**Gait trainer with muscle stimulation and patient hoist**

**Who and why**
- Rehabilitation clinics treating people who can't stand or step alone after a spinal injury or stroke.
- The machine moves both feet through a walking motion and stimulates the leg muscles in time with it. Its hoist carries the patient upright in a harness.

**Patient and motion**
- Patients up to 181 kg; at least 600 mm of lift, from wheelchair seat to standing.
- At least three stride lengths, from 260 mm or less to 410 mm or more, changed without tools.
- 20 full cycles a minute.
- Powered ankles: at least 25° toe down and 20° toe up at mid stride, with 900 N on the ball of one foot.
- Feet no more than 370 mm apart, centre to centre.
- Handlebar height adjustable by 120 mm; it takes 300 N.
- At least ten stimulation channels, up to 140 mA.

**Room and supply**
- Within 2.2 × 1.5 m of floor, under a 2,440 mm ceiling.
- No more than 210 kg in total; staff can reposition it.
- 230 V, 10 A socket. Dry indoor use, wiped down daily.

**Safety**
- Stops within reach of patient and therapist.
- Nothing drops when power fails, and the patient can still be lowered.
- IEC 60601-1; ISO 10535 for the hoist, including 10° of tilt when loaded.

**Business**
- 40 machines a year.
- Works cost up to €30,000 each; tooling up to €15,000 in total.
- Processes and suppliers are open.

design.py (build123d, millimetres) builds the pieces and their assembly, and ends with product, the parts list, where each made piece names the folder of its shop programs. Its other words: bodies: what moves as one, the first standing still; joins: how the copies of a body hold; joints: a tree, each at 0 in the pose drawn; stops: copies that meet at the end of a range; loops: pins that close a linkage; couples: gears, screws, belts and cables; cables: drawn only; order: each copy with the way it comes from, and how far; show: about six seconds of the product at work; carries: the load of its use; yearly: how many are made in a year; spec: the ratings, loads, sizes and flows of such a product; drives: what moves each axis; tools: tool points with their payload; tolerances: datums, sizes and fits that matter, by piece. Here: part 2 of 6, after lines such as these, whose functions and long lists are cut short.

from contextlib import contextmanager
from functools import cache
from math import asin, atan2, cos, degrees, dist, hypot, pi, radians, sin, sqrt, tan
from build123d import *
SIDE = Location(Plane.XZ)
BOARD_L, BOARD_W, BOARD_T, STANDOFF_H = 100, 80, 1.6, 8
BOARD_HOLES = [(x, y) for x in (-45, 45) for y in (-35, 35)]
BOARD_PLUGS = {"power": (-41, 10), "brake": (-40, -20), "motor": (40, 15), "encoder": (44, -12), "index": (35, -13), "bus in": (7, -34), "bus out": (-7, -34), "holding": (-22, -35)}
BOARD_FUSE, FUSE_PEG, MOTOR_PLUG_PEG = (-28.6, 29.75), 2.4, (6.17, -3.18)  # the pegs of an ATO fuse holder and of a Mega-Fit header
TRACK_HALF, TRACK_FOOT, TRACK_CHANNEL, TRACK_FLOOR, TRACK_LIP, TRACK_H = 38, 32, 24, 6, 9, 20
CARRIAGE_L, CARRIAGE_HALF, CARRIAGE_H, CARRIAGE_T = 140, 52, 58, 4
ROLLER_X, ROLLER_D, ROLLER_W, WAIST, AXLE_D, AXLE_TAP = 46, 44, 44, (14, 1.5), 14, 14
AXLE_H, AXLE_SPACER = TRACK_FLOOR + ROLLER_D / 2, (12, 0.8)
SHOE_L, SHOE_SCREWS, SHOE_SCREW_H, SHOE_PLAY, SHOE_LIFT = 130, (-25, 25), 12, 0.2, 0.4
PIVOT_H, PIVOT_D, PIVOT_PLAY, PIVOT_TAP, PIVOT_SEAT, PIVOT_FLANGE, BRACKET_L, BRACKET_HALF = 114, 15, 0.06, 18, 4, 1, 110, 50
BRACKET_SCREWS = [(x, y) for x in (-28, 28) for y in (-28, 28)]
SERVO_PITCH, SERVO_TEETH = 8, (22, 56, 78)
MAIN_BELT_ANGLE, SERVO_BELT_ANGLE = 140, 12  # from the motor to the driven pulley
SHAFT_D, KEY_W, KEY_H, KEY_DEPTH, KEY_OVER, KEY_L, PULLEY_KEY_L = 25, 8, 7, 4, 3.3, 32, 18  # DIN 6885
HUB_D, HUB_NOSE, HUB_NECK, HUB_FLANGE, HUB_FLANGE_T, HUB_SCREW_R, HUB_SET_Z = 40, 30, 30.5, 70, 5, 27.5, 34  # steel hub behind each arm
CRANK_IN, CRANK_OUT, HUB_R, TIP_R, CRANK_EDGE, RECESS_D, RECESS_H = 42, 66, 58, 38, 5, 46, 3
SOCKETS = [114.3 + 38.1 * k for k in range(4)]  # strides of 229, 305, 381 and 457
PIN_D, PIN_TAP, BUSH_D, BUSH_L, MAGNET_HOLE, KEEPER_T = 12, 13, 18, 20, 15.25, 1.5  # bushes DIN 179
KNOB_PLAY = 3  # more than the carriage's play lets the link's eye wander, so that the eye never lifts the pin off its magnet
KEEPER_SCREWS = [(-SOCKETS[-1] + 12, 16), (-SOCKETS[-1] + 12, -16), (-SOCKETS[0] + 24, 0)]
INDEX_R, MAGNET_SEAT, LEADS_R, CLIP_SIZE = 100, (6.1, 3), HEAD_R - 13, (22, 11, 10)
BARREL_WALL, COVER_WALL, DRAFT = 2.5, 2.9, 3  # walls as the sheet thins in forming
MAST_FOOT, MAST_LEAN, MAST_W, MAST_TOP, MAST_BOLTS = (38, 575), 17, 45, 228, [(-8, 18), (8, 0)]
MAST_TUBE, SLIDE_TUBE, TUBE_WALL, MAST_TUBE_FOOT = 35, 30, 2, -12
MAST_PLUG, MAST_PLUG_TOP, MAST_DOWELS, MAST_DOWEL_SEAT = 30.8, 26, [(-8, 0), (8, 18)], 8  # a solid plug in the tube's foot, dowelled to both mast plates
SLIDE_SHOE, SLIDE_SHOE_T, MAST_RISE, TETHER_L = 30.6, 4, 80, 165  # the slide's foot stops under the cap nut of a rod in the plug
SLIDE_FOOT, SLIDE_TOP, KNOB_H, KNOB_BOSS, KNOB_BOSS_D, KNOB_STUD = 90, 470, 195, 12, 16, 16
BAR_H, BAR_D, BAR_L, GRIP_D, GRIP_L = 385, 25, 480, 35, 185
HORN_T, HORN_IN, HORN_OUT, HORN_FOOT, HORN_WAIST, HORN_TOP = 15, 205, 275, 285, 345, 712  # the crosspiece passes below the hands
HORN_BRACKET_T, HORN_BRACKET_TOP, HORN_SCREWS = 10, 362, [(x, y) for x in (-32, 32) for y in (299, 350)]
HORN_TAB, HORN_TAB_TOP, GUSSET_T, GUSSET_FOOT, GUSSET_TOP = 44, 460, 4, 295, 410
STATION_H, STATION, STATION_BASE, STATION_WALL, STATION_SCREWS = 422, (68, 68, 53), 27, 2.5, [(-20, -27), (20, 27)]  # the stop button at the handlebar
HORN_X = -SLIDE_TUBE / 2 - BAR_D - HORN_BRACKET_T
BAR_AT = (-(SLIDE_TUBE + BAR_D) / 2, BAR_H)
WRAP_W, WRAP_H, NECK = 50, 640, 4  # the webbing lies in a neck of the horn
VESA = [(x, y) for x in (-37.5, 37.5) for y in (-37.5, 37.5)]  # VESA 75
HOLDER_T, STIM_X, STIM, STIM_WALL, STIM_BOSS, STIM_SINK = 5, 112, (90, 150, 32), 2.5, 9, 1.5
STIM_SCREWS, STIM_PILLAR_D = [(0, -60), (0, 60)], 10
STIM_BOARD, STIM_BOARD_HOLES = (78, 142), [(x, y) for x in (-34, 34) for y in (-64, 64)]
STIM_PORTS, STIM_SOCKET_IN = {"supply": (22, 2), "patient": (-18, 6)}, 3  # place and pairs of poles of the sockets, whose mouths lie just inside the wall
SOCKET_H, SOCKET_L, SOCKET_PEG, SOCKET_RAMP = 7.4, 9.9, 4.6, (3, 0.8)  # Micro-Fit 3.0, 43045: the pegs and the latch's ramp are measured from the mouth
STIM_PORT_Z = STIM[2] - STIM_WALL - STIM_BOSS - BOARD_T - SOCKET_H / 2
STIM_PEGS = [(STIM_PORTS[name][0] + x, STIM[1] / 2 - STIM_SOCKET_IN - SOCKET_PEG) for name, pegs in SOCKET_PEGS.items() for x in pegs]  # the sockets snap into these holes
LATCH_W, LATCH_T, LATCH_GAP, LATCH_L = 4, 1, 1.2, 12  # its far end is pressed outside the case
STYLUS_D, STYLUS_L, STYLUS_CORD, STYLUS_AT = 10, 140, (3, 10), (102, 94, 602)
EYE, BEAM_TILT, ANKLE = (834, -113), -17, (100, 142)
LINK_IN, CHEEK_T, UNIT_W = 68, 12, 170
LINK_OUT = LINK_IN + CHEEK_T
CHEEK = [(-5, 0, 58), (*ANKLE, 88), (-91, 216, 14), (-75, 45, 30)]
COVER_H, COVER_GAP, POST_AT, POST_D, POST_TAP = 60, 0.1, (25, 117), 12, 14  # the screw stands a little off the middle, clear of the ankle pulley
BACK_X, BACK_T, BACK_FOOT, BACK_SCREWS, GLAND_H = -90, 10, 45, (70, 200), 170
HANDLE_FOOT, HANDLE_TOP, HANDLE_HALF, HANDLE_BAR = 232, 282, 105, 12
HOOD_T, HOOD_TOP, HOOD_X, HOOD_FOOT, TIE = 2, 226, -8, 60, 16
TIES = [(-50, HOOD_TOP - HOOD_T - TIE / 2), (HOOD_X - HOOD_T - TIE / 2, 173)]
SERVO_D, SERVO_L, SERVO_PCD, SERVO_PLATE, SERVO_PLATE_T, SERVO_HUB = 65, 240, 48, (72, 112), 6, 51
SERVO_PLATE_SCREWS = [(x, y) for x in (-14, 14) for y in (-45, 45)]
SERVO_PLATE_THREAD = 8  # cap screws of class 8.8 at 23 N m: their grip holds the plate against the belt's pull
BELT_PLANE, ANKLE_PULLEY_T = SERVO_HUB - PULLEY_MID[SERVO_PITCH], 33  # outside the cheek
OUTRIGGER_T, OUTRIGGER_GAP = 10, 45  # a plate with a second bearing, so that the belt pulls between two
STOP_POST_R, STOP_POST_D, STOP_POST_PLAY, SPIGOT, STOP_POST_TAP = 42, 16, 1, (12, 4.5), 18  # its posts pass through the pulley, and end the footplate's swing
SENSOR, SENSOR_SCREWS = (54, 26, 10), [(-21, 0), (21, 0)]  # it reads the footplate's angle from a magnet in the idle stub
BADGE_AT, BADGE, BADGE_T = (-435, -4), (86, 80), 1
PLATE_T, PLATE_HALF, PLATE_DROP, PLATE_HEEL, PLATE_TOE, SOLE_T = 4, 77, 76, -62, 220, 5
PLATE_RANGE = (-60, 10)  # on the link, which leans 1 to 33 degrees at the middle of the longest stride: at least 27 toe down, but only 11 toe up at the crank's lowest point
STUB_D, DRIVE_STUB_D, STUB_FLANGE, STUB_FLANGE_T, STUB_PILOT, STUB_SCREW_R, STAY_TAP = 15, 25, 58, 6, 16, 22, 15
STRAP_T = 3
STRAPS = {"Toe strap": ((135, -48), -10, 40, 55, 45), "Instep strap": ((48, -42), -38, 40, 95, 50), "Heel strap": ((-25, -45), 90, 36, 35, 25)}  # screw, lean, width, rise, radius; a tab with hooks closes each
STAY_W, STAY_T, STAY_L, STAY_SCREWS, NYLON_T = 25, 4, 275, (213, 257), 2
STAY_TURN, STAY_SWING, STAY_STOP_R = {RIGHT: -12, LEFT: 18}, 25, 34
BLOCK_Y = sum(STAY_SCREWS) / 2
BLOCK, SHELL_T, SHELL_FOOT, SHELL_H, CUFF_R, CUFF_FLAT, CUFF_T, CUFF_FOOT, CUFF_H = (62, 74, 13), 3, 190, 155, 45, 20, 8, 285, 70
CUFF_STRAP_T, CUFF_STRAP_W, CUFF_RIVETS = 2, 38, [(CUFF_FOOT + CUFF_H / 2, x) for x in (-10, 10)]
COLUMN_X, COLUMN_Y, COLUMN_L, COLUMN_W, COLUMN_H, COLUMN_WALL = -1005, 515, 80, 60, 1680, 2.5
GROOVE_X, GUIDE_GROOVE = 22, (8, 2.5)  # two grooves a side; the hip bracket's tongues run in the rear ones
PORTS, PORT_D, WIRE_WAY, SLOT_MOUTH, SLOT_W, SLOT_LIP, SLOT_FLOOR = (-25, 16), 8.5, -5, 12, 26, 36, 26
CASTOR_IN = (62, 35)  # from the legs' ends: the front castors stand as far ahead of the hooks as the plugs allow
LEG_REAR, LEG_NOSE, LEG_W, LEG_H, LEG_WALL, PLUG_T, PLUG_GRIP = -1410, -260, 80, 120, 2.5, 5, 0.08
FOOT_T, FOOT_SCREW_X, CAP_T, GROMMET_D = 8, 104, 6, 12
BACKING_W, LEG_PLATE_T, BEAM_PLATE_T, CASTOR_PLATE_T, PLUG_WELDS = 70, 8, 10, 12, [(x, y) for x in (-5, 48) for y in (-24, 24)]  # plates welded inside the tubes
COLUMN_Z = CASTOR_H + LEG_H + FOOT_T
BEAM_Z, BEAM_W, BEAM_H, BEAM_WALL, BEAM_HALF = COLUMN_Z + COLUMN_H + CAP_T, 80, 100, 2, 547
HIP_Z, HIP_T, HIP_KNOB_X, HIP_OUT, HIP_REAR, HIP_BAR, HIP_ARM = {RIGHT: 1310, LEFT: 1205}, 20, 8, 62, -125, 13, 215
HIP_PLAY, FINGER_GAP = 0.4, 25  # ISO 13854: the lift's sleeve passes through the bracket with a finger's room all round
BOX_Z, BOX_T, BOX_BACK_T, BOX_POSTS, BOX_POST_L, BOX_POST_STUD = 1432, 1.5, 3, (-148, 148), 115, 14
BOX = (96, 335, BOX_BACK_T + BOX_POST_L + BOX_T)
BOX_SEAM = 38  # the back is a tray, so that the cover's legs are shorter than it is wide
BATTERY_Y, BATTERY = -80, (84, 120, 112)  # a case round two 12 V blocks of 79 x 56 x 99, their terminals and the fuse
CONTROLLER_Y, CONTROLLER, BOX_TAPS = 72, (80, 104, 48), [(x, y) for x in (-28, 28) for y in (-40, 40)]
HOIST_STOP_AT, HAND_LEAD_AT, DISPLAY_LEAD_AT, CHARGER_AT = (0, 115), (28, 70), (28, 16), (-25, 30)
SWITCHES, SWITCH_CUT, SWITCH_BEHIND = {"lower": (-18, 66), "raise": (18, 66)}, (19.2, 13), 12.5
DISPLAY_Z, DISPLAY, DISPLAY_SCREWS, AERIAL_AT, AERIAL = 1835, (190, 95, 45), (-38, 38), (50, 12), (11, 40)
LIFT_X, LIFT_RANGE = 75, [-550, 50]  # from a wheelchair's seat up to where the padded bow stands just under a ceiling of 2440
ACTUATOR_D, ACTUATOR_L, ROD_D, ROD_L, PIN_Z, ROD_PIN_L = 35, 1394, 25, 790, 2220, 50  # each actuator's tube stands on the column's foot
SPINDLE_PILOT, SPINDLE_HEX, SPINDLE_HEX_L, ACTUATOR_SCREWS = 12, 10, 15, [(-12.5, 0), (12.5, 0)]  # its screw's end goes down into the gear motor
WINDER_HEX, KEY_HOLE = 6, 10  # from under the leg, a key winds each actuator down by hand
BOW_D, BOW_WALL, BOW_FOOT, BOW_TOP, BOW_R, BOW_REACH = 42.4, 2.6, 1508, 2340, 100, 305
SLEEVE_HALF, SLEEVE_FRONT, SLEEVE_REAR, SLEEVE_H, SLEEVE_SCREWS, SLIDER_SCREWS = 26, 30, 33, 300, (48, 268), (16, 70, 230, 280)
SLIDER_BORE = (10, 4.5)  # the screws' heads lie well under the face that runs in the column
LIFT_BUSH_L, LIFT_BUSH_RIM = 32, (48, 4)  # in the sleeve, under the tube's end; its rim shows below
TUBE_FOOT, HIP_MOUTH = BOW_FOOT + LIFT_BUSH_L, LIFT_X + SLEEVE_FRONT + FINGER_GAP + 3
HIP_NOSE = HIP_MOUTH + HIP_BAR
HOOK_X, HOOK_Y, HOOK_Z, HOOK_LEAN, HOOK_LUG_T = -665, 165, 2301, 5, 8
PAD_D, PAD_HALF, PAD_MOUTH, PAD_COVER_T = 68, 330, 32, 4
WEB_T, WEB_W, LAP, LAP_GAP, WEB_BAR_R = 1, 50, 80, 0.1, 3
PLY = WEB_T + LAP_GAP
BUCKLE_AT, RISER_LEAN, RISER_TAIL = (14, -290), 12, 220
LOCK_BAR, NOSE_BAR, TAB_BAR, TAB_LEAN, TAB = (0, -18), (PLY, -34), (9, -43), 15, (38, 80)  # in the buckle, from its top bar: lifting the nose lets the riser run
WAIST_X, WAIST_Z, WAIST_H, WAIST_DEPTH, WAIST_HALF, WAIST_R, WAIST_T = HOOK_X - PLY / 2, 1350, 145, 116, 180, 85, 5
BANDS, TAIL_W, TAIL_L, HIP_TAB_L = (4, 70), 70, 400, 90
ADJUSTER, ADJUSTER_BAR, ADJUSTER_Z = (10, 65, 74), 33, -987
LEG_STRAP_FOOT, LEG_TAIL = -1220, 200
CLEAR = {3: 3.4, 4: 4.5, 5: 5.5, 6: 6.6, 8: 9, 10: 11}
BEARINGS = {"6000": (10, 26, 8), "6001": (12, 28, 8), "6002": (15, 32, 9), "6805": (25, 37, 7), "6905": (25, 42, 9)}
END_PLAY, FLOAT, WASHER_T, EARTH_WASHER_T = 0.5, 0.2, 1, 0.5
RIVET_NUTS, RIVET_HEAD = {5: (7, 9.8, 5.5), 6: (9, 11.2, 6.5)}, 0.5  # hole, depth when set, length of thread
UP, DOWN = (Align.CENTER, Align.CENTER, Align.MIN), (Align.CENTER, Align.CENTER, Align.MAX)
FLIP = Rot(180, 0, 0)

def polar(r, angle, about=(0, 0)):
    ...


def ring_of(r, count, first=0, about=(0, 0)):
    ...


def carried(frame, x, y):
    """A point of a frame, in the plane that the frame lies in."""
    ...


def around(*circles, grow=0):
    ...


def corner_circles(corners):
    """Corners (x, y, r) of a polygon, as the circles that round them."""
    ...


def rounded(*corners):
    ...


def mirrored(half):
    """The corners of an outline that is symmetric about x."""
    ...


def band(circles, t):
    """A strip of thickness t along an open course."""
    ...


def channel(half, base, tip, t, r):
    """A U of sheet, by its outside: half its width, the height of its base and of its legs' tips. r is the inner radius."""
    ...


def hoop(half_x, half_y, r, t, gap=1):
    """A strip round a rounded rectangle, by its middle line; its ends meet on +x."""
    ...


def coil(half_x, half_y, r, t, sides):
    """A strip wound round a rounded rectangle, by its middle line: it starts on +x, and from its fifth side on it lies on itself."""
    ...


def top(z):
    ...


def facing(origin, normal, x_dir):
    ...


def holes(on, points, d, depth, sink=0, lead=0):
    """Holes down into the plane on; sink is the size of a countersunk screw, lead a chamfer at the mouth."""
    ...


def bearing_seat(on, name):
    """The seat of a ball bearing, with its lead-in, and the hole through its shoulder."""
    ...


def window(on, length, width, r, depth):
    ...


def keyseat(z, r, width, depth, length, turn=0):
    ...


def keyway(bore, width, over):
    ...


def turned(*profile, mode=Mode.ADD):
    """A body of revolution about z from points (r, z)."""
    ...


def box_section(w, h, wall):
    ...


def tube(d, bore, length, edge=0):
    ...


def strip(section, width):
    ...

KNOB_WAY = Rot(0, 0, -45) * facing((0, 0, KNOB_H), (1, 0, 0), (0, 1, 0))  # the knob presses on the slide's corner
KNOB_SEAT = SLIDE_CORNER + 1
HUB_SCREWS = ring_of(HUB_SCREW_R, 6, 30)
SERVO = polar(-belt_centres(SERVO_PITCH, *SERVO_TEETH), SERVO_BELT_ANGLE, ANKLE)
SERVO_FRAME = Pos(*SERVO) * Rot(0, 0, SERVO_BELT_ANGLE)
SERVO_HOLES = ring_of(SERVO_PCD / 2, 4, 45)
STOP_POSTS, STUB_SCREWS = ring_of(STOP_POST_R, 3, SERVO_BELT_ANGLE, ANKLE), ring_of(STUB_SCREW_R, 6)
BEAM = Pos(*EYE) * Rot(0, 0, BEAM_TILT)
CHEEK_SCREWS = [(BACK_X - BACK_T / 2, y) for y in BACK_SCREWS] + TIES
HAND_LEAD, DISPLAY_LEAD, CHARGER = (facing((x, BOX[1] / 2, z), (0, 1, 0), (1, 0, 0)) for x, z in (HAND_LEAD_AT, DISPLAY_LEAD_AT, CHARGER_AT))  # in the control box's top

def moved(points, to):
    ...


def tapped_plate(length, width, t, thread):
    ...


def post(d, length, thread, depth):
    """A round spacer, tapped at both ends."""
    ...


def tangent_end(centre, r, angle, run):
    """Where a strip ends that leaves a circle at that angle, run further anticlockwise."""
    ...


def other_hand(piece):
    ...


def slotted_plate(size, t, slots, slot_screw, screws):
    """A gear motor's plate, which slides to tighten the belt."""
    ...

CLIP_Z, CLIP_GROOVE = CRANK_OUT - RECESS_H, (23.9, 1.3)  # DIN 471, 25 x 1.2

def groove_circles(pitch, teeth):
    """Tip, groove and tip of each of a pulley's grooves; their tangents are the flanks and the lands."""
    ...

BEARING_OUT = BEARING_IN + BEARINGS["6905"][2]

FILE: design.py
@cache
def make_crank_hub():
    r, neck, flange, back = SHAFT_D / 2, (HUB_D - 0.03) / 2, HUB_FLANGE / 2, CRANK_IN - HUB_FLANGE_T
    with BuildPart() as hub:
        turned((r + 0.5, BEARING_OUT), (HUB_NOSE / 2, BEARING_OUT), (HUB_NOSE / 2, HUB_NECK), (neck, HUB_NECK), (neck, back), (flange, back), (flange, CRANK_IN), (neck, CRANK_IN),
               (neck, CLIP_Z - 0.5), (neck - 0.5, CLIP_Z), (r, CLIP_Z), (r, BEARING_OUT + 0.5))
        keyway(SHAFT_D, KEY_W, KEY_OVER)
        holes(top(back) * FLIP, HUB_SCREWS, CLEAR[5], HUB_FLANGE_T, sink=5)
        for turn in (0, 120):  # set screws, on the key and on the shaft
            holes(Rot(0, 0, turn) * facing((neck, 0, HUB_SET_Z), (1, 0, 0), (0, 1, 0)), [(0, 0)], 5, neck)
    return hub.part


@cache
def make_crank_arm():
    t = CRANK_OUT - CRANK_IN
    with BuildPart() as arm:
        extrude(around((0, 0, HUB_R), (-SOCKETS[-1], 0, TIP_R)), t)
        fillet(arm.faces().sort_by(Axis.Z)[-1].edges(), CRANK_EDGE)
        holes(FLIP, [(0, 0)], HUB_D, t, lead=0.5)
        holes(top(t), [(0, 0)], RECESS_D, RECESS_H)
        holes(FLIP, HUB_SCREWS, 5, 14)
        holes(top(t), [(-r, 0) for r in SOCKETS], MAGNET_HOLE, t)
        holes(top(t), [(-r, 0) for r in SOCKETS], BUSH_D, BUSH_L, lead=0.5)
        holes(FLIP, KEEPER_SCREWS, 4, 12)
    return arm.part


@cache
def make_magnet_keeper():
    with BuildPart() as keeper:
        extrude(around((-SOCKETS[0] + 22, 0, 12), (-SOCKETS[-1] + 8, 0, 25)), KEEPER_T)
        holes(top(KEEPER_T), KEEPER_SCREWS, CLEAR[4], KEEPER_T)
    return keeper.part


@cache
def make_crank_pin():
    r, length = (PIN_D - 0.04) / 2, LINK_OUT + KNOB_PLAY - CRANK_OUT + BUSH_L
    with BuildPart() as pin:
        turned((0, 0), (r - 1, 0), (r, 1), (r, length - 0.3), (r - 0.3, length), (0, length))
        holes(top(length), [(0, 0)], 6, PIN_TAP)
    return pin.part


# Mast, handlebar and console


@cache
def make_mast_tube():
    with BuildPart() as piece:
        extrude(top(MAST_TUBE_FOOT) * box_section(MAST_TUBE, MAST_TUBE, TUBE_WALL), MAST_TOP - MAST_TUBE_FOOT)
        holes(SIDE * top(MAST_TUBE / 2), MAST_BOLTS, CLEAR[6], MAST_TUBE)
        holes(SIDE * top(MAST_TUBE / 2), MAST_DOWELS, 8, MAST_TUBE)
        holes(KNOB_WAY * top(KNOB_SEAT + 5), [(0, 0)], KNOB_BOSS_D, 5)
        holes(KNOB_WAY * top(KNOB_SEAT), [(0, 0)], CLEAR[8], 5)
    return piece.part


@cache
def make_mast_plug():
    with BuildPart() as plug:
        with BuildSketch(Plane.XY.offset(MAST_TUBE_FOOT)):
            RectangleRounded(MAST_PLUG, MAST_PLUG, 2)
        extrude(amount=MAST_PLUG_TOP - MAST_TUBE_FOOT)
        holes(SIDE * top(MAST_PLUG / 2), MAST_BOLTS, 6, MAST_PLUG)
        holes(SIDE * top(MAST_PLUG / 2), MAST_DOWELS, 8, MAST_PLUG)
        holes(top(MAST_PLUG_TOP), [(0, 0)], 5, 16)
    return plug.part


@cache
def make_knob_boss():
    return post(KNOB_BOSS_D, KNOB_BOSS, 8, KNOB_BOSS)


@cache
def make_mast_slide():
    with BuildPart() as piece:
        extrude(top(SLIDE_FOOT + SLIDE_SHOE_T) * box_section(SLIDE_TUBE, SLIDE_TUBE, TUBE_WALL), SLIDE_TOP - SLIDE_FOOT - SLIDE_SHOE_T)
    return piece.part


@cache
def make_slide_shoe():
    with BuildPart() as shoe:
        with BuildSketch():
            RectangleRounded(SLIDE_SHOE, SLIDE_SHOE, 3)
        extrude(amount=SLIDE_SHOE_T)
        holes(top(SLIDE_SHOE_T), [(0, 0)], 6, SLIDE_SHOE_T)
    return shoe.part


@cache
def make_bar_gusset():
    """One on each side of the slide: the handlebar goes through both, and the horn bracket is welded to their rear edges."""
    rear, front = HORN_X + HORN_BRACKET_T, SLIDE_TUBE / 2 - 5
    with BuildPart() as gusset:
        with BuildSketch():
            add(rounded((rear, GUSSET_FOOT), (front, GUSSET_FOOT, 6), (front, GUSSET_TOP, 6), (BAR_AT[0], GUSSET_TOP, 6), (rear, BAR_H)))
            with Locations(BAR_AT):
                Circle(BAR_D / 2 + 6)
        extrude(amount=GUSSET_T)
        holes(top(GUSSET_T), [BAR_AT], BAR_D + 0.2, GUSSET_T)
    return gusset.part


@cache
def make_handlebar():
    return tube(BAR_D, BAR_D - 2 * TUBE_WALL, BAR_L)


@cache
def make_horn_bracket():
    with BuildPart() as bracket:
        extrude(rounded((-HORN_TAB, HORN_FOOT, 5), (HORN_TAB, HORN_FOOT, 5), (HORN_TAB, HORN_BRACKET_TOP, 5), (-HORN_TAB, HORN_BRACKET_TOP, 5)), HORN_BRACKET_T)
        holes(top(HORN_BRACKET_T), HORN_SCREWS, 6, HORN_BRACKET_T)
    return bracket.part


@cache
def make_horn_plate():
    tip = (HORN_OUT - HORN_IN) / 2 - 1
    half = [(HORN_OUT, HORN_FOOT, 70), (HORN_OUT, HORN_TOP, tip), (HORN_IN, HORN_TOP, tip), (HORN_IN, HORN_WAIST, 20), (HORN_TAB, HORN_WAIST, 10), (HORN_TAB, HORN_TAB_TOP, 10)]
    with BuildPart() as plate:
        with BuildSketch():
            add(rounded(*half, *[(-x, y, r) for x, y, r in half[::-1]]))
            with Locations(*[(s * x, WRAP_H) for s in (1, -1) for x in (HORN_IN, HORN_OUT)]):
                RectangleRounded(2 * NECK, WRAP_W + 4, 2, mode=Mode.SUBTRACT)
        extrude(amount=HORN_T)
        holes(top(HORN_T), HORN_SCREWS, CLEAR[6], HORN_T)
        holes(Pos(0, STATION_H, HORN_T), STATION_SCREWS, 4, HORN_T)
    return plate.part


def wrap(w, h, width, sides):
    """Webbing round a bar of section w x h, lapped and sewn."""
    return strip(coil(h / 2 + 0.35 + WEB_T / 2, w / 2 + 0.35 + WEB_T / 2, 1.5 * WEB_T, WEB_T, sides), width)


@cache
def make_horn_loop():
    return wrap(HORN_OUT - HORN_IN - 2 * NECK, HORN_T, WRAP_W, 7)


@cache
def make_stimulator_holder():
    with BuildPart() as holder:
        with BuildSketch():
            RectangleRounded(2 * STIM_X + STIM[0], STIM[1], 10)
        extrude(amount=HOLDER_T)
        holes(top(HOLDER_T), VESA, CLEAR[4], HOLDER_T)
        window(top(HOLDER_T), 50, STIM[1] - 40, 10, HOLDER_T)
        holes(top(HOLDER_T), moved(STIM_SCREWS, (STIM_X, 0)) + moved(STIM_SCREWS, (-STIM_X, 0)), 4, HOLDER_T)
    return holder.part


STIM_SOCKETS = {name: facing((x, STIM_SOCKET_IN - STIM[1] / 2, STIM_PORT_Z), (0, -1, 0), (1, 0, 0)) for name, (x, _) in STIM_PORTS.items()}  # their mouths
LATCH_OUT = SOCKET_H / 2 + LATCH_GAP + LATCH_T


def socket_width(name):
    return 3 * STIM_PORTS[name][1] + 3.65


@cache
def make_stimulator_case():
    w, h, t = STIM
    with BuildPart() as case:
        with BuildSketch():
            RectangleRounded(w, h, 10)
        extrude(amount=t)
        fillet(case.faces().sort_by(Axis.Z)[-1].edges(), 4)
        window(FLIP, w - 2 * STIM_WALL, h - 2 * STIM_WALL, 10 - STIM_WALL, t - STIM_WALL)
        with Locations(*STIM_SCREWS):
            Cylinder(STIM_PILLAR_D / 2, t - 1, align=UP)
        with Locations(*[(x, y, t - 1) for x, y in STIM_BOARD_HOLES]):
            Cylinder(3.5, STIM_BOSS + STIM_WALL - 1, align=DOWN)
        holes(top(t), STIM_SCREWS, CLEAR[4], t)
        holes(top(t), STIM_SCREWS, 7.6, STIM_SINK)
        holes(top(t - STIM_WALL - STIM_BOSS) * FLIP, STIM_BOARD_HOLES, 2.3, STIM_BOSS + 0.5)
        for name, port in STIM_SOCKETS.items():
            window(port * Pos(0, -2, STIM_SOCKET_IN), socket_width(name) + 1, SOCKET_H + 5, 0.5, STIM_WALL)  # the whole plug passes, with its latch
    return case.part


def bare_board(size, points, pillars=(), pegs=()):
    with BuildPart() as board:
        Box(*size, BOARD_T, align=UP)
        holes(top(BOARD_T), points, 3.2, BOARD_T)
        if pillars:
            holes(top(BOARD_T), pillars, STIM_PILLAR_D + 1, BOARD_T)
        if pegs:
            holes(top(BOARD_T), pegs, 3, BOARD_T)
    return board.part


@cache
def make_stimulator_board():
    return bare_board(STIM_BOARD, STIM_BOARD_HOLES, STIM_SCREWS, STIM_PEGS)


@cache
def make_drive_board():
    with BuildPart() as board:
        add(bare_board((BOARD_L, BOARD_W), BOARD_HOLES, pegs=moved([(s * MOTOR_PLUG_PEG[0], MOTOR_PLUG_PEG[1]) for s in (-1, 1)], BOARD_PLUGS["motor"])))
        holes(top(BOARD_T), [BOARD_FUSE], FUSE_PEG, BOARD_T)
    return board.part


@cache
def make_stylus():
    r = STYLUS_D / 2
    with BuildPart() as stylus:
        turned((0, 0), (2, 0), (r, 8), (r, STYLUS_L - 1), (r - 1, STYLUS_L), (0, STYLUS_L))
        holes(top(STYLUS_L), [(0, 0)], *STYLUS_CORD)
    return stylus.part


# Carriage


@cache
def make_carriage_shell():
    half = CARRIAGE_HALF + CARRIAGE_T
    with BuildPart() as shell:
        extrude(Plane.YZ * channel(half, CARRIAGE_H, 4, CARRIAGE_T, CARRIAGE_T), CARRIAGE_L / 2, both=True)
        holes(SIDE * top(half), [(-ROLLER_X, AXLE_H), (ROLLER_X, AXLE_H)], CLEAR[6], 2 * half)
        holes(SIDE * top(half), [(x, SHOE_SCREW_H) for x in SHOE_SCREWS], CLEAR[5], 2 * half)
        holes(top(CARRIAGE_H), BRACKET_SCREWS, CLEAR[6], CARRIAGE_T)
    return shell.part


def shoe_profile():
    hook, flank, lip = TRACK_FOOT + 1, TRACK_HALF + SHOE_PLAY, TRACK_LIP - SHOE_LIFT
    return [(hook, 2), (CARRIAGE_HALF, 2), (CARRIAGE_HALF, TRACK_H - 1), (flank, TRACK_H - 1), (flank, lip), (hook, lip)]


@cache
def make_guide_shoe():
    with BuildPart() as shoe:
        extrude(Plane.YZ * rounded(*shoe_profile()), SHOE_L / 2, both=True)
        holes(facing((0, CARRIAGE_HALF, SHOE_SCREW_H), (0, 1, 0), (1, 0, 0)), [(x, 0) for x in SHOE_SCREWS], 5, CARRIAGE_HALF - TRACK_HALF)
    return shoe.part


@cache
def make_track_roller():
    r, half, (_, outer, width) = ROLLER_D / 2, ROLLER_W / 2, BEARINGS["6000"]
    with BuildPart() as roller:  # the waist passes over the track's screws
        turned(*mirrored([(10.5, width - half), (outer / 2, width - half), (outer / 2, 0.5 - half), (outer / 2 + 0.5, -half), (r - 1, -half), (r, 1 - half), (r, -WAIST[0] / 2), (r - WAIST[1], -WAIST[0] / 2)]))
    return roller.part


@cache
def make_roller_axle():
    r, seat = (BEARINGS["6000"][0] - 0.01) / 2, ROLLER_W / 2 - BEARINGS["6000"][2]
    with BuildPart() as axle:
        turned(*mirrored([(0, -CARRIAGE_HALF), (r - 0.3, -CARRIAGE_HALF), (r, 0.3 - CARRIAGE_HALF), (r, -seat), (AXLE_D / 2, -seat)]))
        holes(top(CARRIAGE_HALF), [(0, 0)], 6, AXLE_TAP)
        holes(FLIP * top(CARRIAGE_HALF), [(0, 0)], 6, AXLE_TAP)
    return axle.part


@cache
def make_axle_spacer():
    d, wall = AXLE_SPACER
    return tube(d, d - 2 * wall, CARRIAGE_HALF - ROLLER_W / 2 - FLOAT)


@cache
def make_pivot_bracket():
    half, shoulder = BRACKET_L / 2, CARRIAGE_H + 20
    with BuildPart() as bracket:
        extrude(Plane.YZ * channel(BRACKET_HALF, CARRIAGE_H, PIVOT_H + 25, CARRIAGE_T, CARRIAGE_T), half, both=True)
        extrude(Plane.XZ * around((-half, CARRIAGE_H), (half, CARRIAGE_H), (half, shoulder), (0, PIVOT_H, 20), (-half, shoulder)), BRACKET_HALF, both=True, mode=Mode.INTERSECT)
        holes(SIDE * top(BRACKET_HALF), [(0, PIVOT_H)], PIVOT_D + 2, 2 * BRACKET_HALF)
        holes(top(CARRIAGE_H + CARRIAGE_T), BRACKET_SCREWS, CLEAR[6], CARRIAGE_T)
    return bracket.part


@cache
def make_pivot_shaft():
    return post(PIVOT_D - PIVOT_PLAY, UNIT_W + 2 * PIVOT_SEAT, 8, PIVOT_TAP)


@cache
def make_pivot_spacer():
    return tube(22, PIVOT_D + 0.2, UNIT_W / 2 - BRACKET_HALF - PIVOT_FLANGE - END_PLAY, 0.3)


# Foot unit


def cheek_holes(inner_face, bearing):
    """What link and cheek share; inner_face(x, y) is a place on the side toward the foot."""
    holes(top(CHEEK_T), CHEEK_SCREWS + [POST_AT], CLEAR[5], CHEEK_T)
    holes(top(CHEEK_T), [(0, 0)], CLEAR[8], CHEEK_T)
    holes(inner_face(0, 0), [(0, 0)], PIVOT_D, PIVOT_SEAT)
    holes(top(CHEEK_T), [SERVO], SERVO_D + 6, CHEEK_T)  # the servo goes through both, and comes out on its plate
    bearing_seat(inner_face(*ANKLE), bearing)


@cache
def make_right_link():
    beam = corner_circles([(0, 34), (-345, 43, 15), (-365, 86, 22), (-485, 88, 20), (-497, 66, 8), (-600, 88, 150), (-740, 112), (-740, -66), (0, -34)])
    with BuildPart() as link:
        with BuildSketch():
            add(around(*CHEEK))
            add(BEAM * around((0, 0, 34), *beam[1:-1]))
            with Locations(BEAM * Pos(-424, 64)):
                SlotOverall(98, 22, mode=Mode.SUBTRACT)  # the handle by which the link is lifted to another socket
        extrude(amount=CHEEK_T)
        cheek_holes(lambda x, y: Pos(x, y, CHEEK_T), "6002")
        holes(Pos(*ANKLE, CHEEK_T), SENSOR_SCREWS, 4, CHEEK_T)
        bearing_seat(Pos(*EYE, CHEEK_T), "6001")
    return link.part


@cache
def make_left_link():
    return other_hand(make_right_link())


@cache
def make_right_cheek():
    with BuildPart() as cheek:
        extrude(around(*CHEEK), CHEEK_T)
        cheek_holes(lambda x, y: Pos(x, y) * FLIP, "6905")
        holes(SERVO_FRAME * top(CHEEK_T), SERVO_PLATE_SCREWS, SERVO_PLATE_THREAD, CHEEK_T)
        holes(FLIP, [(x, -y) for x, y in STOP_POSTS], SPIGOT[0], CHEEK_T, sink=8)
    return cheek.part


@cache
def make_left_cheek():
    return other_hand(make_right_cheek())


@cache
def make_servo_plate():
    return slotted_plate(SERVO_PLATE, SERVO_PLATE_T, SERVO_PLATE_SCREWS, SERVO_PLATE_THREAD, SERVO_HOLES)


@cache
def make_back_plate():
    w, h, bar = UNIT_W / 2, HANDLE_HALF, HANDLE_BAR
    half = [(w, BACK_FOOT), (w, HANDLE_FOOT), (h, HANDLE_FOOT, 3), (h, HANDLE_TOP, 22)]
    with BuildPart() as plate:
        extrude(rounded(*half, *[(-x, y, *r) for x, y, *r in half[::-1]]), BACK_T)
        window(Pos(0, HANDLE_TOP - bar - 15, BACK_T), 2 * (h - bar), 30, 11, BACK_T)
        holes(top(BACK_T), [(0, GLAND_H)], 16, BACK_T)
        for s in (1, -1):
            holes(facing((s * w, 0, BACK_T / 2), (s, 0, 0), (0, 1, 0)), [(y, 0) for y in BACK_SCREWS], 5, 18)
    return plate.part


@cache
def make_servo_hood():
    x, y = HOOD_X - HOOD_T / 2, HOOD_TOP - HOOD_T / 2
    with BuildPart() as hood:
        extrude(band(corner_circles([(BACK_X + 0.5, y), (x, y, 1.5 * HOOD_T), (x, HOOD_FOOT)]), HOOD_T), UNIT_W / 2 - 0.5, both=True)
        holes(facing((TIES[0][0], HOOD_TOP, 0), (0, 1, 0), (1, 0, 0)), [(0, 0)], CLEAR[5], HOOD_T)
        holes(facing((HOOD_X, TIES[1][1], 0), (1, 0, 0), (0, 1, 0)), [(0, 0)], CLEAR[5], HOOD_T)
    return hood.part


@cache
def make_tie_bar():
    with BuildPart() as bar:
        Box(TIE, TIE, UNIT_W)
        holes(top(UNIT_W / 2), [(0, 0)], 5, 18)
        holes(FLIP * top(UNIT_W / 2), [(0, 0)], 5, 18)
        holes(facing((TIE / 2, 0, 0), (1, 0, 0), (0, 1, 0)), [(0, 0)], 5, TIE)
    return bar.part


def cover_body(inset, start=0):
    """A side cover's shape, inset from its outside, from z = start to its face."""
    with BuildPart() as body:
        extrude(top(start) * around(*CHEEK, grow=-inset - start * tan(radians(DRAFT))), COVER_H - inset - start, taper=DRAFT)
        fillet(body.faces().sort_by(Axis.Z)[-1].edges(), 7 - inset)
    return body.part


@cache
def make_right_side_cover():
    with BuildPart() as cover:
        add(cover_body(0))
        add(cover_body(COVER_WALL, -1), mode=Mode.SUBTRACT)
        holes(top(COVER_H), [POST_AT], CLEAR[5], COVER_WALL)
    return cover.part


@cache
def make_left_side_cover():
    return other_hand(make_right_side_cover())


@cache
def make_cover_post():
    return post(POST_D, COVER_GAP + COVER_H - COVER_WALL, 5, POST_TAP)


@cache
def make_name_plate():
    with BuildPart() as plate:
        with BuildSketch():
            RectangleRounded(*BADGE, 14)
        extrude(amount=BADGE_T)
    return plate.part


@cache
def make_footplate():
    floor, heel, toe = -PLATE_DROP, PLATE_HEEL, PLATE_TOE
    pointed = around((heel, floor), (toe, floor), (toe, floor + 20), (0, 0, 50), (heel, -25))
    blunt = around((heel, floor), (toe, floor), (toe - 14, -26, 14), (0, 0, 50), (heel, -25))
    with BuildPart() as flanks:
        extrude(pointed, PLATE_HALF)
        extrude(blunt, -PLATE_HALF)
    with BuildPart() as plate:
        extrude(Plane(origin=(toe, 0, 0), x_dir=(0, 0, 1), z_dir=(-1, 0, 0)) * channel(PLATE_HALF, floor, 60, PLATE_T, PLATE_T), toe - heel)
        add(flanks.part, mode=Mode.INTERSECT)
        holes(top(PLATE_HALF), [(0, 0)], STUB_PILOT + 0.25, 2 * PLATE_HALF)
        holes(top(PLATE_HALF), [at for at, *_ in STRAPS.values()] + [(0, STAY_STOP_R)], CLEAR[5], 2 * PLATE_HALF)
        for inside in (top(PLATE_T - PLATE_HALF), FLIP * top(PLATE_T - PLATE_HALF)):
            holes(inside, STUB_SCREWS, CLEAR[5], PLATE_T, sink=5)
    return plate.part


@cache
def make_sole_pad():
    with BuildPart() as pad:
        with BuildSketch():
            RectangleRounded(235, 2 * (PLATE_HALF - 2 * PLATE_T) - 4, 30)
        extrude(amount=SOLE_T)
    return pad.part


STUB_GAP = UNIT_W / 2 - PLATE_HALF

STUB_BELT, STUB_END = STUB_GAP + CHEEK_T + BELT_PLANE, STUB_GAP + CHEEK_T + OUTRIGGER_GAP + BEARINGS["6805"][2]  # from the footplate's flank
STUB_BEARING = STUB_GAP + 2 * FLOAT
IDLE_END = STUB_GAP + CHEEK_T - 1


def stub(d, collar, bearing, length):
    """A flange for the footplate's flank, and a journal whose collar stands just short of its bearing."""
    r, pilot, shoulder, t = (d - 0.01) / 2, STUB_PILOT / 2, bearing - 0.3, STUB_FLANGE_T
    turned((0, -3.8), (pilot - 0.5, -3.8), (pilot, -3.3), (pilot, 0), (STUB_FLANGE / 2, 0), (STUB_FLANGE / 2, t), (collar / 2, t), (collar / 2, shoulder), (r, shoulder), (r, length - 0.5), (r - 0.5, length), (0, length))
    holes(top(t), STUB_SCREWS, 5, t)


@cache
def make_idle_stub():
    with BuildPart() as piece:
        stub(STUB_D, 19, STUB_GAP, IDLE_END)
        holes(top(IDLE_END), [(0, 0)], *MAGNET_SEAT)
        holes(top(-3.8) * FLIP, [(0, 0)], 8, STAY_TAP)
    return piece.part


@cache
def make_drive_stub():
    with BuildPart() as piece:
        stub(DRIVE_STUB_D, 30, STUB_BEARING, STUB_END)
        for turn in (0, 180):
            keyseat(STUB_BELT, DRIVE_STUB_D / 2, KEY_W, KEY_DEPTH, KEY_L, turn)
    return piece.part


@cache
def make_stub_spacer():
    return tube(30, DRIVE_STUB_D + 0.2, STUB_BELT - ANKLE_PULLEY_T / 2 - STUB_BEARING - BEARINGS["6905"][2], 0.3)


@cache
def make_stub_collar():
    return tube(30, DRIVE_STUB_D + 0.2, OUTRIGGER_GAP - BELT_PLANE - ANKLE_PULLEY_T / 2 - FLOAT)


def stop_window(k):
    """The arc that a window of the ankle pulley follows: its post meets its ends at the ends of the footplate's range."""
    overrun = degrees(STOP_POST_PLAY / STOP_POST_R)
    return CenterArc((0, 0), STOP_POST_R, SERVO_BELT_ANGLE + 120 * k - PLATE_RANGE[1] + overrun, PLATE_RANGE[1] - PLATE_RANGE[0] - 2 * overrun)


@cache
def make_ankle_pulley():
    with BuildPart() as pulley:
        with BuildSketch():
            add(around(*groove_circles(SERVO_PITCH, SERVO_TEETH[1])))
            for k in range(len(STOP_POSTS)):
                SlotArc(stop_window(k), STOP_POST_D + 2 * STOP_POST_PLAY, mode=Mode.SUBTRACT)
        extrude(amount=ANKLE_PULLEY_T)
        holes(top(ANKLE_PULLEY_T), [(0, 0)], DRIVE_STUB_D, ANKLE_PULLEY_T, lead=0.5)
        holes(FLIP, [(0, 0)], DRIVE_STUB_D, ANKLE_PULLEY_T, lead=0.5)
        Box(DRIVE_STUB_D + 2 * KEY_OVER, KEY_W, ANKLE_PULLEY_T, align=UP, mode=Mode.SUBTRACT)  # two keyways
    return pulley.part


@cache
def make_ankle_post():
    r, spigot, length = STOP_POST_D / 2, (SPIGOT[0] - 0.02) / 2, OUTRIGGER_GAP / 2 + SPIGOT[1]
    with BuildPart() as piece:
        turned(*mirrored([(0, -length), (spigot - 0.4, -length), (spigot, 0.4 - length), (spigot, -OUTRIGGER_GAP / 2), (r, -OUTRIGGER_GAP / 2)]))
        for end in (top(length), FLIP * top(length)):
            holes(end, [(0, 0)], 8, STOP_POST_TAP)
    return piece.part


@cache
def make_outrigger():
    posts = ring_of(STOP_POST_R, len(STOP_POSTS))
    with BuildPart() as plate:
        extrude(around(*[(*p, 13) for p in posts]), OUTRIGGER_T)
        bearing_seat(top(OUTRIGGER_T), "6805")
        holes(FLIP, posts, SPIGOT[0], OUTRIGGER_T, sink=8)
    return plate.part


def foot_strap(name, tab=False):
    """The strap goes from one flank over the foot; its tab comes from the other, and lies on it with hook and loop."""
    _, _, width, rise, r = STRAPS[name]
    half = PLATE_HALF - PLATE_T
    x, y, r = half - STRAP_T / 2, rise - STRAP_T / 2, r - STRAP_T / 2
    way = [(x, -12), (x, y, r), (r - x, y)] if tab else [(-x, -12), (-x, y - STRAP_T, r - STRAP_T), (x - STRAP_T, y - STRAP_T, r - STRAP_T), (x - STRAP_T, y - r - 1)]
    with BuildPart() as strap:
        extrude(band(corner_circles(way), STRAP_T), width / 2, both=True)
        holes(facing((half, 0, 0), (1, 0, 0), (0, 1, 0)), [(0, 0)], CLEAR[5], 2 * half)
    return strap.part


@cache
def make_toe_strap():
    return foot_strap("Toe strap")


@cache
def make_toe_tab():
    return foot_strap("Toe strap", tab=True)


@cache
def make_instep_strap():
    return foot_strap("Instep strap")


@cache
def make_instep_tab():
    return foot_strap("Instep strap", tab=True)


@cache
def make_heel_strap():
    return foot_strap("Heel strap")


@cache
def make_heel_tab():
    return foot_strap("Heel strap", tab=True)


@cache
def make_calf_stay():
    with BuildPart() as stay:
        with BuildSketch():
            add(around((0, 0, STAY_W / 2), (0, STAY_L - STAY_W / 2, STAY_W / 2)))
            add(around((0, 0, STAY_W / 2), *[(*polar(STAY_STOP_R, 90 + k * STAY_SWING), 10) for k in (-1, 0, 1)]))
            SlotArc(CenterArc((0, 0), STAY_STOP_R, 90 - STAY_SWING, 2 * STAY_SWING), 8.8, mode=Mode.SUBTRACT)  # the stop screw's head runs here
        extrude(amount=STAY_T)
        holes(top(STAY_T), [(0, 0)], 8.3, STAY_T)
        holes(top(STAY_T), [(0, y) for y in STAY_SCREWS], CLEAR[5], STAY_T)
    return stay.part


@cache
def make_cuff_block():
    with BuildPart() as block:
        with BuildSketch():
            RectangleRounded(*BLOCK[:2], 12)
        extrude(amount=BLOCK[2])
        holes(top(BLOCK[2]), [(0, y - BLOCK_Y) for y in STAY_SCREWS], 5, BLOCK[2])
    return block.part


@cache
def make_cuff_shell():
    r, wing = CUFF_R + SHELL_T / 2, CUFF_FLAT + CUFF_R + SHELL_T / 2
    with BuildPart() as shell:
        extrude(top(SHELL_FOOT) * band([(-wing, r + 12), (-CUFF_FLAT, CUFF_R + SHELL_T, r), (CUFF_FLAT, CUFF_R + SHELL_T, r), (wing, r + 12)], SHELL_T), SHELL_H)
        holes(facing((0, SHELL_T, 0), (0, 1, 0), (0, 0, 1)), [(z, 0) for z in STAY_SCREWS], CLEAR[5], SHELL_T)
        holes(facing((0, SHELL_T, 0), (0, 1, 0), (0, 0, 1)), CUFF_RIVETS, 5.2, SHELL_T)
    return shell.part


@cache
def make_cuff_band():
    half = CUFF_FLAT + CUFF_R - CUFF_T / 2
    return strip(hoop(half, half, CUFF_R - CUFF_T / 2, CUFF_T), CUFF_H)


@cache
def make_cuff_strap():
    """Riveted to the shell's back, it goes right round shell and leg, and closes on itself with hook and loop."""
    half, ply = CUFF_STRAP_T / 2, CUFF_STRAP_T + LAP_GAP
    x, far, r = CUFF_FLAT + CUFF_R + SHELL_T + half, SHELL_T + 2 * (CUFF_FLAT + CUFF_R) + half, CUFF_R + half
    way = [(CUFF_FLAT, far), (-x, far, r), (-x, -half, r + SHELL_T), (x, -half, r + SHELL_T), (x, far + ply, r + ply), (-x - ply, far + ply, r + ply), (-x - ply, far - r - 10)]
    with BuildPart() as strap:
        extrude(top(CUFF_FOOT + CUFF_H / 2) * band(corner_circles(way), CUFF_STRAP_T), CUFF_STRAP_W / 2, both=True)
        holes(facing((0, 0, 0), (0, 1, 0), (0, 0, 1)), CUFF_RIVETS, 5.2, CUFF_STRAP_T)
    return strap.part


# Hoist frame


def column_ways(on, depth, way=18):
    holes(on, [(x, 0) for x in PORTS], CLEAR[10], depth)
    holes(on, [(WIRE_WAY, 0)], way, depth)


def actuator_ways(on, depth):
    holes(on * Pos(LIFT_X, 0), [(0, 0)], SPINDLE_PILOT + 0.5, depth)
    holes(on * Pos(LIFT_X, 0), ACTUATOR_SCREWS, CLEAR[5], depth)


CASTOR_X = (LEG_REAR + CASTOR_IN[0] - COLUMN_X, LEG_NOSE - CASTOR_IN[1] - COLUMN_X)


@cache
def make_hoist_leg():
    with BuildPart() as leg:
        extrude(Plane.YZ.offset(LEG_REAR - COLUMN_X) * box_section(LEG_W, LEG_H, LEG_WALL), LEG_NOSE - LEG_REAR)
        upper, lower = top(LEG_H / 2), FLIP * top(LEG_H / 2)
        column_ways(upper, LEG_WALL, GROMMET_D)
        actuator_ways(upper, LEG_WALL)
        holes(upper, [(FOOT_SCREW_X, 0)], CLEAR[6], LEG_WALL)
        holes(upper, PLUG_WELDS, 8, LEG_WALL)
        holes(lower, [(x, 0) for x in PORTS], 22, LEG_WALL)  # for the key
        holes(lower * Pos(LIFT_X, 0), [(0, 0), *ACTUATOR_SCREWS], KEY_HOLE, LEG_WALL)
        holes(lower, [(x, 0) for x in CASTOR_X], 12.5, LEG_WALL)
    return leg.part


@cache
def make_leg_plate():
    with BuildPart() as plate:
        extrude(rounded(*mirrored([(-COLUMN_L / 2, -BACKING_W / 2, 4), (FOOT_SCREW_X + 11, -BACKING_W / 2, 4)])), LEG_PLATE_T)
        column_ways(top(LEG_PLATE_T), LEG_PLATE_T)
        actuator_ways(top(LEG_PLATE_T), LEG_PLATE_T)
        holes(top(LEG_PLATE_T), [(FOOT_SCREW_X, 0)], 6, LEG_PLATE_T)
    return plate.part


@cache
def make_castor_plate():
    return tapped_plate(30, BACKING_W, CASTOR_PLATE_T, 12)


def column_profile():
    """Outline and hollows of the extrusion: a T-slot in front, two grooves a side, hollow bosses for the end screws, and ribs where the hip knobs press."""
    x, y, t = COLUMN_L / 2, COLUMN_W / 2, COLUMN_WALL
    g, (wide, deep) = GROOVE_X, GUIDE_GROOVE
    grooves = [(-g - wide / 2, -y), (-g - wide / 2, deep - y), (wide / 2 - g, deep - y), (wide / 2 - g, -y), (g - 3, -y), (g - 1.5, 1 - y), (g + 1.5, 1 - y), (g + 3, -y)]
    outline = [(-x, -y, 4), *grooves, (x, -y, 4), (x, -SLOT_MOUTH / 2), (SLOT_LIP, -SLOT_MOUTH / 2), (SLOT_LIP, -SLOT_W / 2), (SLOT_FLOOR, -SLOT_W / 2)]
    rib = PORTS[1] - 9
    behind_groove = [(-g - wide / 2 - t - 1, t - y), (-g - wide / 2 - 1, t + deep - y), (wide / 2 + 1 - g, t + deep - y), (wide / 2 + t + 1 - g, t - y)]
    middle = [(PORTS[0] + 9, -9, 5), (t - x, -9, 1), (t - x, t - y, 1), *behind_groove, (rib, t - y, 1)]
    corner = [(rib + t, t - y, 1), (x - t, t - y, 1), (x - t, -SLOT_W / 2 - t, 1), (SLOT_FLOOR - t, -SLOT_W / 2 - t, 1), (SLOT_FLOOR - t, -9, 1), (rib + t, -9, 1)]
    return mirrored(outline), [mirrored(middle), corner, mirrored(corner)[len(corner):]]


def column():
    outline, hollows = column_profile()
    with BuildSketch() as section:
        add(rounded(*outline))
        for hollow in hollows:
            add(rounded(*hollow), mode=Mode.SUBTRACT)
        with Locations(*[(x, 0) for x in PORTS]):
            Circle(PORT_D / 2, mode=Mode.SUBTRACT)
    extrude(section.sketch, COLUMN_H)
    for end in (top(COLUMN_H), FLIP):
        holes(end, [(x, 0) for x in PORTS], 10, 36)


@cache
def make_right_column():
    with BuildPart() as piece:
        column()
    return piece.part


@cache
def make_left_column():
    outside = facing((0, COLUMN_W / 2, -COLUMN_Z), (0, 1, 0), (-1, 0, 0))
    with BuildPart() as piece:
        column()
        holes(outside, [(0, BOX_Z + y) for y in BOX_POSTS] + [(0, DISPLAY_Z + y) for y in DISPLAY_SCREWS], RIVET_NUTS[5][0], COLUMN_WALL, lead=RIVET_HEAD)
        holes(outside, [(-WIRE_WAY, BOX_Z)], 18, COLUMN_WALL)
    return piece.part


@cache
def make_column_foot():
    with BuildPart() as foot:
        extrude(rounded(*mirrored([(-COLUMN_L / 2 - 10, -35, 6), (FOOT_SCREW_X + 11, -35, 12)])), FOOT_T)
        column_ways(top(FOOT_T), FOOT_T)
        actuator_ways(top(FOOT_T), FOOT_T)
        holes(top(FOOT_T), [(FOOT_SCREW_X, 0)], CLEAR[6], FOOT_T)
    return foot.part


@cache
def make_column_cap():
    with BuildPart() as cap:
        extrude(rounded(*[(x * COLUMN_L / 2, y, 4) for x, y in ((-1, -COLUMN_W / 2), (1, -COLUMN_W / 2), (1, 120), (-1, 120))]), CAP_T)
        column_ways(top(CAP_T), CAP_T)
    return cap.part


@cache
def make_cross_beam():
    with BuildPart() as beam:
        extrude(Plane.XZ * box_section(BEAM_W, BEAM_H, BEAM_WALL), BEAM_HALF, both=True)
        for y in (-COLUMN_Y, COLUMN_Y):
            column_ways(Pos(0, y, -BEAM_H / 2) * FLIP, BEAM_WALL, GROMMET_D)
            holes(Pos(0, y, BEAM_H / 2), [(x, 0) for x in PORTS], 12, BEAM_WALL)  # for the key
    return beam.part


@cache
def make_beam_plate():
    with BuildPart() as plate:
        extrude(rounded(*[(x * BACKING_W / 2, y, 4) for x, y in ((-1, -17), (1, -17), (1, 60), (-1, 60))]), BEAM_PLATE_T)
        column_ways(top(BEAM_PLATE_T), BEAM_PLATE_T)
    return plate.part


@cache
def make_hip_bracket():
    """It grips the rear of the column, with a tongue in each rear groove; ahead of that it stands clear of the lift's sleeve."""
    x, y, (wide, deep) = COLUMN_L / 2 + HIP_PLAY, COLUMN_W / 2 + HIP_PLAY, GUIDE_GROOVE
    back, front = -GROOVE_X - wide / 2 + HIP_PLAY, -GROOVE_X + wide / 2 - HIP_PLAY
    grip, clear = LIFT_X - SLEEVE_REAR - FINGER_GAP, SLEEVE_HALF + FINGER_GAP
    opening = [(-x, -y, 2), (back, -y), (back, deep - y), (front, deep - y), (front, -y), (grip, -y, 2), (grip, -clear, 8), (HIP_MOUTH, -clear, 20)]
    with BuildPart() as bracket:
        with BuildSketch():
            add(rounded((HIP_REAR, -HIP_OUT, 12), (HIP_NOSE, -HIP_OUT, 25), (HIP_NOSE, HIP_OUT, 25), (HIP_REAR + 40, HIP_OUT, 20), (HIP_REAR + 40, HIP_ARM, 16), (HIP_REAR, HIP_ARM, 16)))
            add(rounded(*mirrored(opening)), mode=Mode.SUBTRACT)
            with Locations((HIP_REAR + 20, HIP_ARM - 45)):
                SlotOverall(52, 16, rotation=90, mode=Mode.SUBTRACT)  # rear strap
            with Locations((HIP_REAR + 42, -5)):
                RectangleRounded(50, 76, 14, mode=Mode.SUBTRACT)
        extrude(amount=HIP_T / 2, both=True)
        holes(SIDE * top(HIP_OUT), [(HIP_KNOB_X, 0)], 8, HIP_OUT - y)
    return bracket.part


@cache
def make_bracket_loop():
    return wrap(HIP_T, HIP_BAR, 38, 8)


BOX_SCREWS = moved(BOX_TAPS, (0, BATTERY_Y)) + moved(BOX_TAPS, (0, CONTROLLER_Y))


@cache
def make_box_back():
    (w, h, depth), t = BOX, BOX_BACK_T
    with BuildPart() as back:
        extrude(Plane.YZ * channel(h / 2, 0, depth - BOX_T - 0.5, t, t), w / 2 - 2 * t - 0.5, both=True)
        extrude(Plane.XZ * channel(w / 2, 0, BOX_SEAM, t, t), h / 2 - 2 * t - 0.5, both=True)
        with Locations(*[(0, s * (h - t) / 2, 3 * t) for s in (-1, 1)]):
            Box(w - 2 * t - 0.6, t, depth - BOX_T - 0.5 - 3 * t, align=UP)
        holes(top(t), [(0, y) for y in BOX_POSTS], CLEAR[5], t)
        holes(FLIP, [(x, -y) for x, y in BOX_SCREWS], CLEAR[4], t, sink=4)
        holes(top(t), [(-WIRE_WAY, 0)], 26, t)
        for way, d in ((HAND_LEAD, GROMMET_D), (DISPLAY_LEAD, GROMMET_D), (CHARGER, 8.3)):
            holes(way, [(0, 0)], d, t)
    return back.part


@cache
def make_box_cover():
    w, h, depth = BOX
    with BuildPart() as cover:
        extrude(Plane.XZ * channel(w / 2, depth, BOX_SEAM + 0.5, BOX_T, BOX_T), h / 2, both=True)
        holes(top(depth), [(0, y) for y in BOX_POSTS], CLEAR[5], BOX_T)
        holes(top(depth), [HOIST_STOP_AT], 22.3, BOX_T)
        for at in SWITCHES.values():
            window(Pos(*at, depth) * Rot(0, 0, 90), *SWITCH_CUT, 0.4, BOX_T)
    return cover.part


# Lift


@cache
def make_lift_tube():
    rise = BOW_TOP - TUBE_FOOT
    with BuildPart() as bow:
        with BuildLine(Plane.XZ) as path:
            FilletPolyline((0, 0), (0, rise), (BOW_REACH, rise), radius=BOW_R)
        with BuildSketch():
            Circle(BOW_D / 2)
            Circle(BOW_D / 2 - BOW_WALL, mode=Mode.SUBTRACT)
        sweep(path=path.wire())
        holes(SIDE * top(BOW_D / 2), [(0, PIN_Z - TUBE_FOOT)], 8, BOW_D)
    return bow.part


CROSS_HALF, COPE_D = COLUMN_Y - 11, BOW_D + 0.1


@cache
def make_cross_tube():
    with BuildPart() as piece:
        with BuildSketch(Plane.YZ):
            Circle(BOW_D / 2)
            Circle(BOW_D / 2 - BOW_WALL, mode=Mode.SUBTRACT)
        extrude(amount=CROSS_HALF, both=True)
        holes(top(BOW_D / 2), [(-COLUMN_Y, 0), (COLUMN_Y, 0)], COPE_D, BOW_D)  # coped to the lift tubes
    return piece.part


@cache
def make_hanger_lug():
    high = BOW_TOP - BOW_D / 2 - HOOK_Z
    with BuildPart() as lug:
        extrude(around((0, 0, 14), (25, high), (-25, high)), HOOK_LUG_T / 2, both=True)
        holes(top(HOOK_LUG_T / 2), [(0, 0)], 8.4, HOOK_LUG_T)
    return lug.part


def sleeve_profile():
    return mirrored([(-SLEEVE_REAR, -SLEEVE_HALF, 4), (SLEEVE_FRONT, -SLEEVE_HALF, 12)])


SLEEVE_BORE = BOW_D + 0.4


@cache
def make_guide_sleeve():
    with BuildPart() as sleeve:
        extrude(rounded(*sleeve_profile()), SLEEVE_H)
        holes(top(SLEEVE_H), [(0, 0)], SLEEVE_BORE, SLEEVE_H)
        holes(facing((SLEEVE_FRONT, 0, 0), (1, 0, 0), (0, 0, 1)), [(z, 0) for z in SLEEVE_SCREWS], 8, 12)
        holes(facing((-SLEEVE_REAR, 0, 0), (-1, 0, 0), (0, 0, 1)), [(z, 0) for z in SLIDER_SCREWS], 5, 14)
    return sleeve.part


def slider_profile():
    play = 0.3
    head, neck = SLOT_W / 2 - 0.5, SLOT_MOUTH / 2 - play
    return mirrored([(SLOT_FLOOR + play, -head), (SLOT_LIP - play, -head), (SLOT_LIP - play, -neck), (LIFT_X - SLEEVE_REAR, -neck)])


SLIDER_BACK = slider_profile()[0][0]


@cache
def make_column_slider():
    with BuildPart() as slider:
        extrude(rounded(*slider_profile()), SLEEVE_H)
        for d, depth in ((CLEAR[5], 20), SLIDER_BORE):
            holes(facing((SLIDER_BACK, 0, 0), (-1, 0, 0), (0, 0, 1)), [(z, 0) for z in SLIDER_SCREWS], d, depth)
    return slider.part


@cache
def make_lift_bush():
    r, bore, (rim, high) = (BOW_D + 0.2) / 2, (ACTUATOR_D + 1) / 2, LIFT_BUSH_RIM
    with BuildPart() as bush:
        turned((bore + 0.5, -high), (rim / 2 - 0.5, -high), (rim / 2, 0.5 - high), (rim / 2, 0), (r, 0), (r, LIFT_BUSH_L - 0.5), (r - 0.5, LIFT_BUSH_L), (bore + 0.5, LIFT_BUSH_L),
               (bore, LIFT_BUSH_L - 0.5), (bore, 0.5 - high))
        holes(facing((-SLEEVE_BORE / 2, 0, SLIDER_SCREWS[0]), (-1, 0, 0), (0, 0, 1)), [(0, 0)], CLEAR[5], 6)  # the tip of the lowest slider screw pegs it
    return bush.part


@cache
def make_pad_cover():
    half = [(60, -56, 40), (105, -98, 50), (180, -104, 120), (280, -88, 3), (205, -62, 10), (PAD_HALF, -40, 8), (PAD_HALF, PAD_D)]
    r = (PAD_D + PAD_COVER_T) / 2
    with BuildPart() as cover:
        extrude(Plane.XZ * band([(r, -120), (0, 0, r), (-r, -120)], PAD_COVER_T), PAD_HALF, both=True)
        extrude(Plane.YZ * rounded(*half, *[(-x, y, *r) for x, y, *r in half[::-1]]), PAD_D, both=True, mode=Mode.INTERSECT)
    return cover.part


# Harness


FOLD_R = WEB_BAR_R + WEB_T / 2
BUCKLE = Pos(*BUCKLE_AT) * Rot(0, 0, RISER_LEAN)
RISER_X = WAIST_DEPTH + PLY / 2 + 1.5 * WEB_T


def fold(at, r, length):
    """The end of a webbing that comes down beside a bar, goes round it, and lies back on itself."""
    x, y = at
    return [(x, y, r), (x + PLY - r + 10, y + 16, -10), (x + PLY - r, y + length)]


@cache
def make_waist_pad():
    """Its ends lie over one another in front, with hook and loop."""
    x, y, r = WAIST_DEPTH - WAIST_T / 2, WAIST_HALF - WAIST_T / 2, WAIST_R - WAIST_T / 2
    inner = x - WAIST_T - LAP_GAP
    return strip(band(corner_circles([(inner, -LAP), (inner, y, r), (-x, y, r), (-x, -y, r), (x, -y, r), (x, LAP)]), WAIST_T), WAIST_H)


@cache
def make_waist_band():
    """Both ends go back through the buckle: one is sewn, and the other is pulled to tighten it."""
    x, y, r = WAIST_DEPTH + WEB_T / 2, WAIST_HALF - WAIST_R, WAIST_R + WEB_T / 2
    corner = (x - r, y)
    half = [(r - x, y, -r), (*corner, -r), *fold((x + FOLD_R, ADJUSTER_BAR), FOLD_R, 0)[:2], (*corner, r + PLY), tangent_end(corner, r + PLY, 40, 5)]
    return strip(band([(a, -b, *c) for a, b, *c in half[::-1]] + half, WEB_T), WEB_W)


@cache
def make_hip_tab():
    """A flat loop between the buckles of a front and a rear hip strap."""
    end = HIP_TAB_L / 2
    return strip(band([(FOLD_R, -LAP / 2), (0, end, FOLD_R), (PLY / 2, -end, FOLD_R + PLY / 2), (FOLD_R + PLY, LAP / 2)], WEB_T), WEB_W)


@cache
def make_riser():
    """Its free end goes round the buckle's lock bar and is pinched under the nose; the other is sewn round the leg strap's buckle."""
    x, y = carried(BUCKLE, -FOLD_R, 0)
    knee = corner_circles([(x, y), (RISER_X, y - (RISER_X - x) / tan(radians(RISER_LEAN)), 60), (RISER_X, ADJUSTER_Z)])[1]
    lock = [carried(BUCKLE, PLY - FOLD_R, -RISER_TAIL), (*carried(BUCKLE, *NOSE_BAR), -FOLD_R), (*carried(BUCKLE, *LOCK_BAR), FOLD_R)]
    return strip(band([*lock, knee, *fold((RISER_X + FOLD_R, ADJUSTER_Z + ADJUSTER_BAR), FOLD_R, LAP)], WEB_T), WEB_W)


@cache
def make_leg_strap():
    bar = (RISER_X + FOLD_R, ADJUSTER_Z - ADJUSTER_BAR)
    end = [(*bar, -FOLD_R), (bar[0] + FOLD_R, bar[1] - LEG_TAIL)]
    return strip(band([*[(-x, y, *r) for x, y, *r in end[::-1]], (0, LEG_STRAP_FOOT + RISER_X, RISER_X), *end], WEB_T), WEB_W)
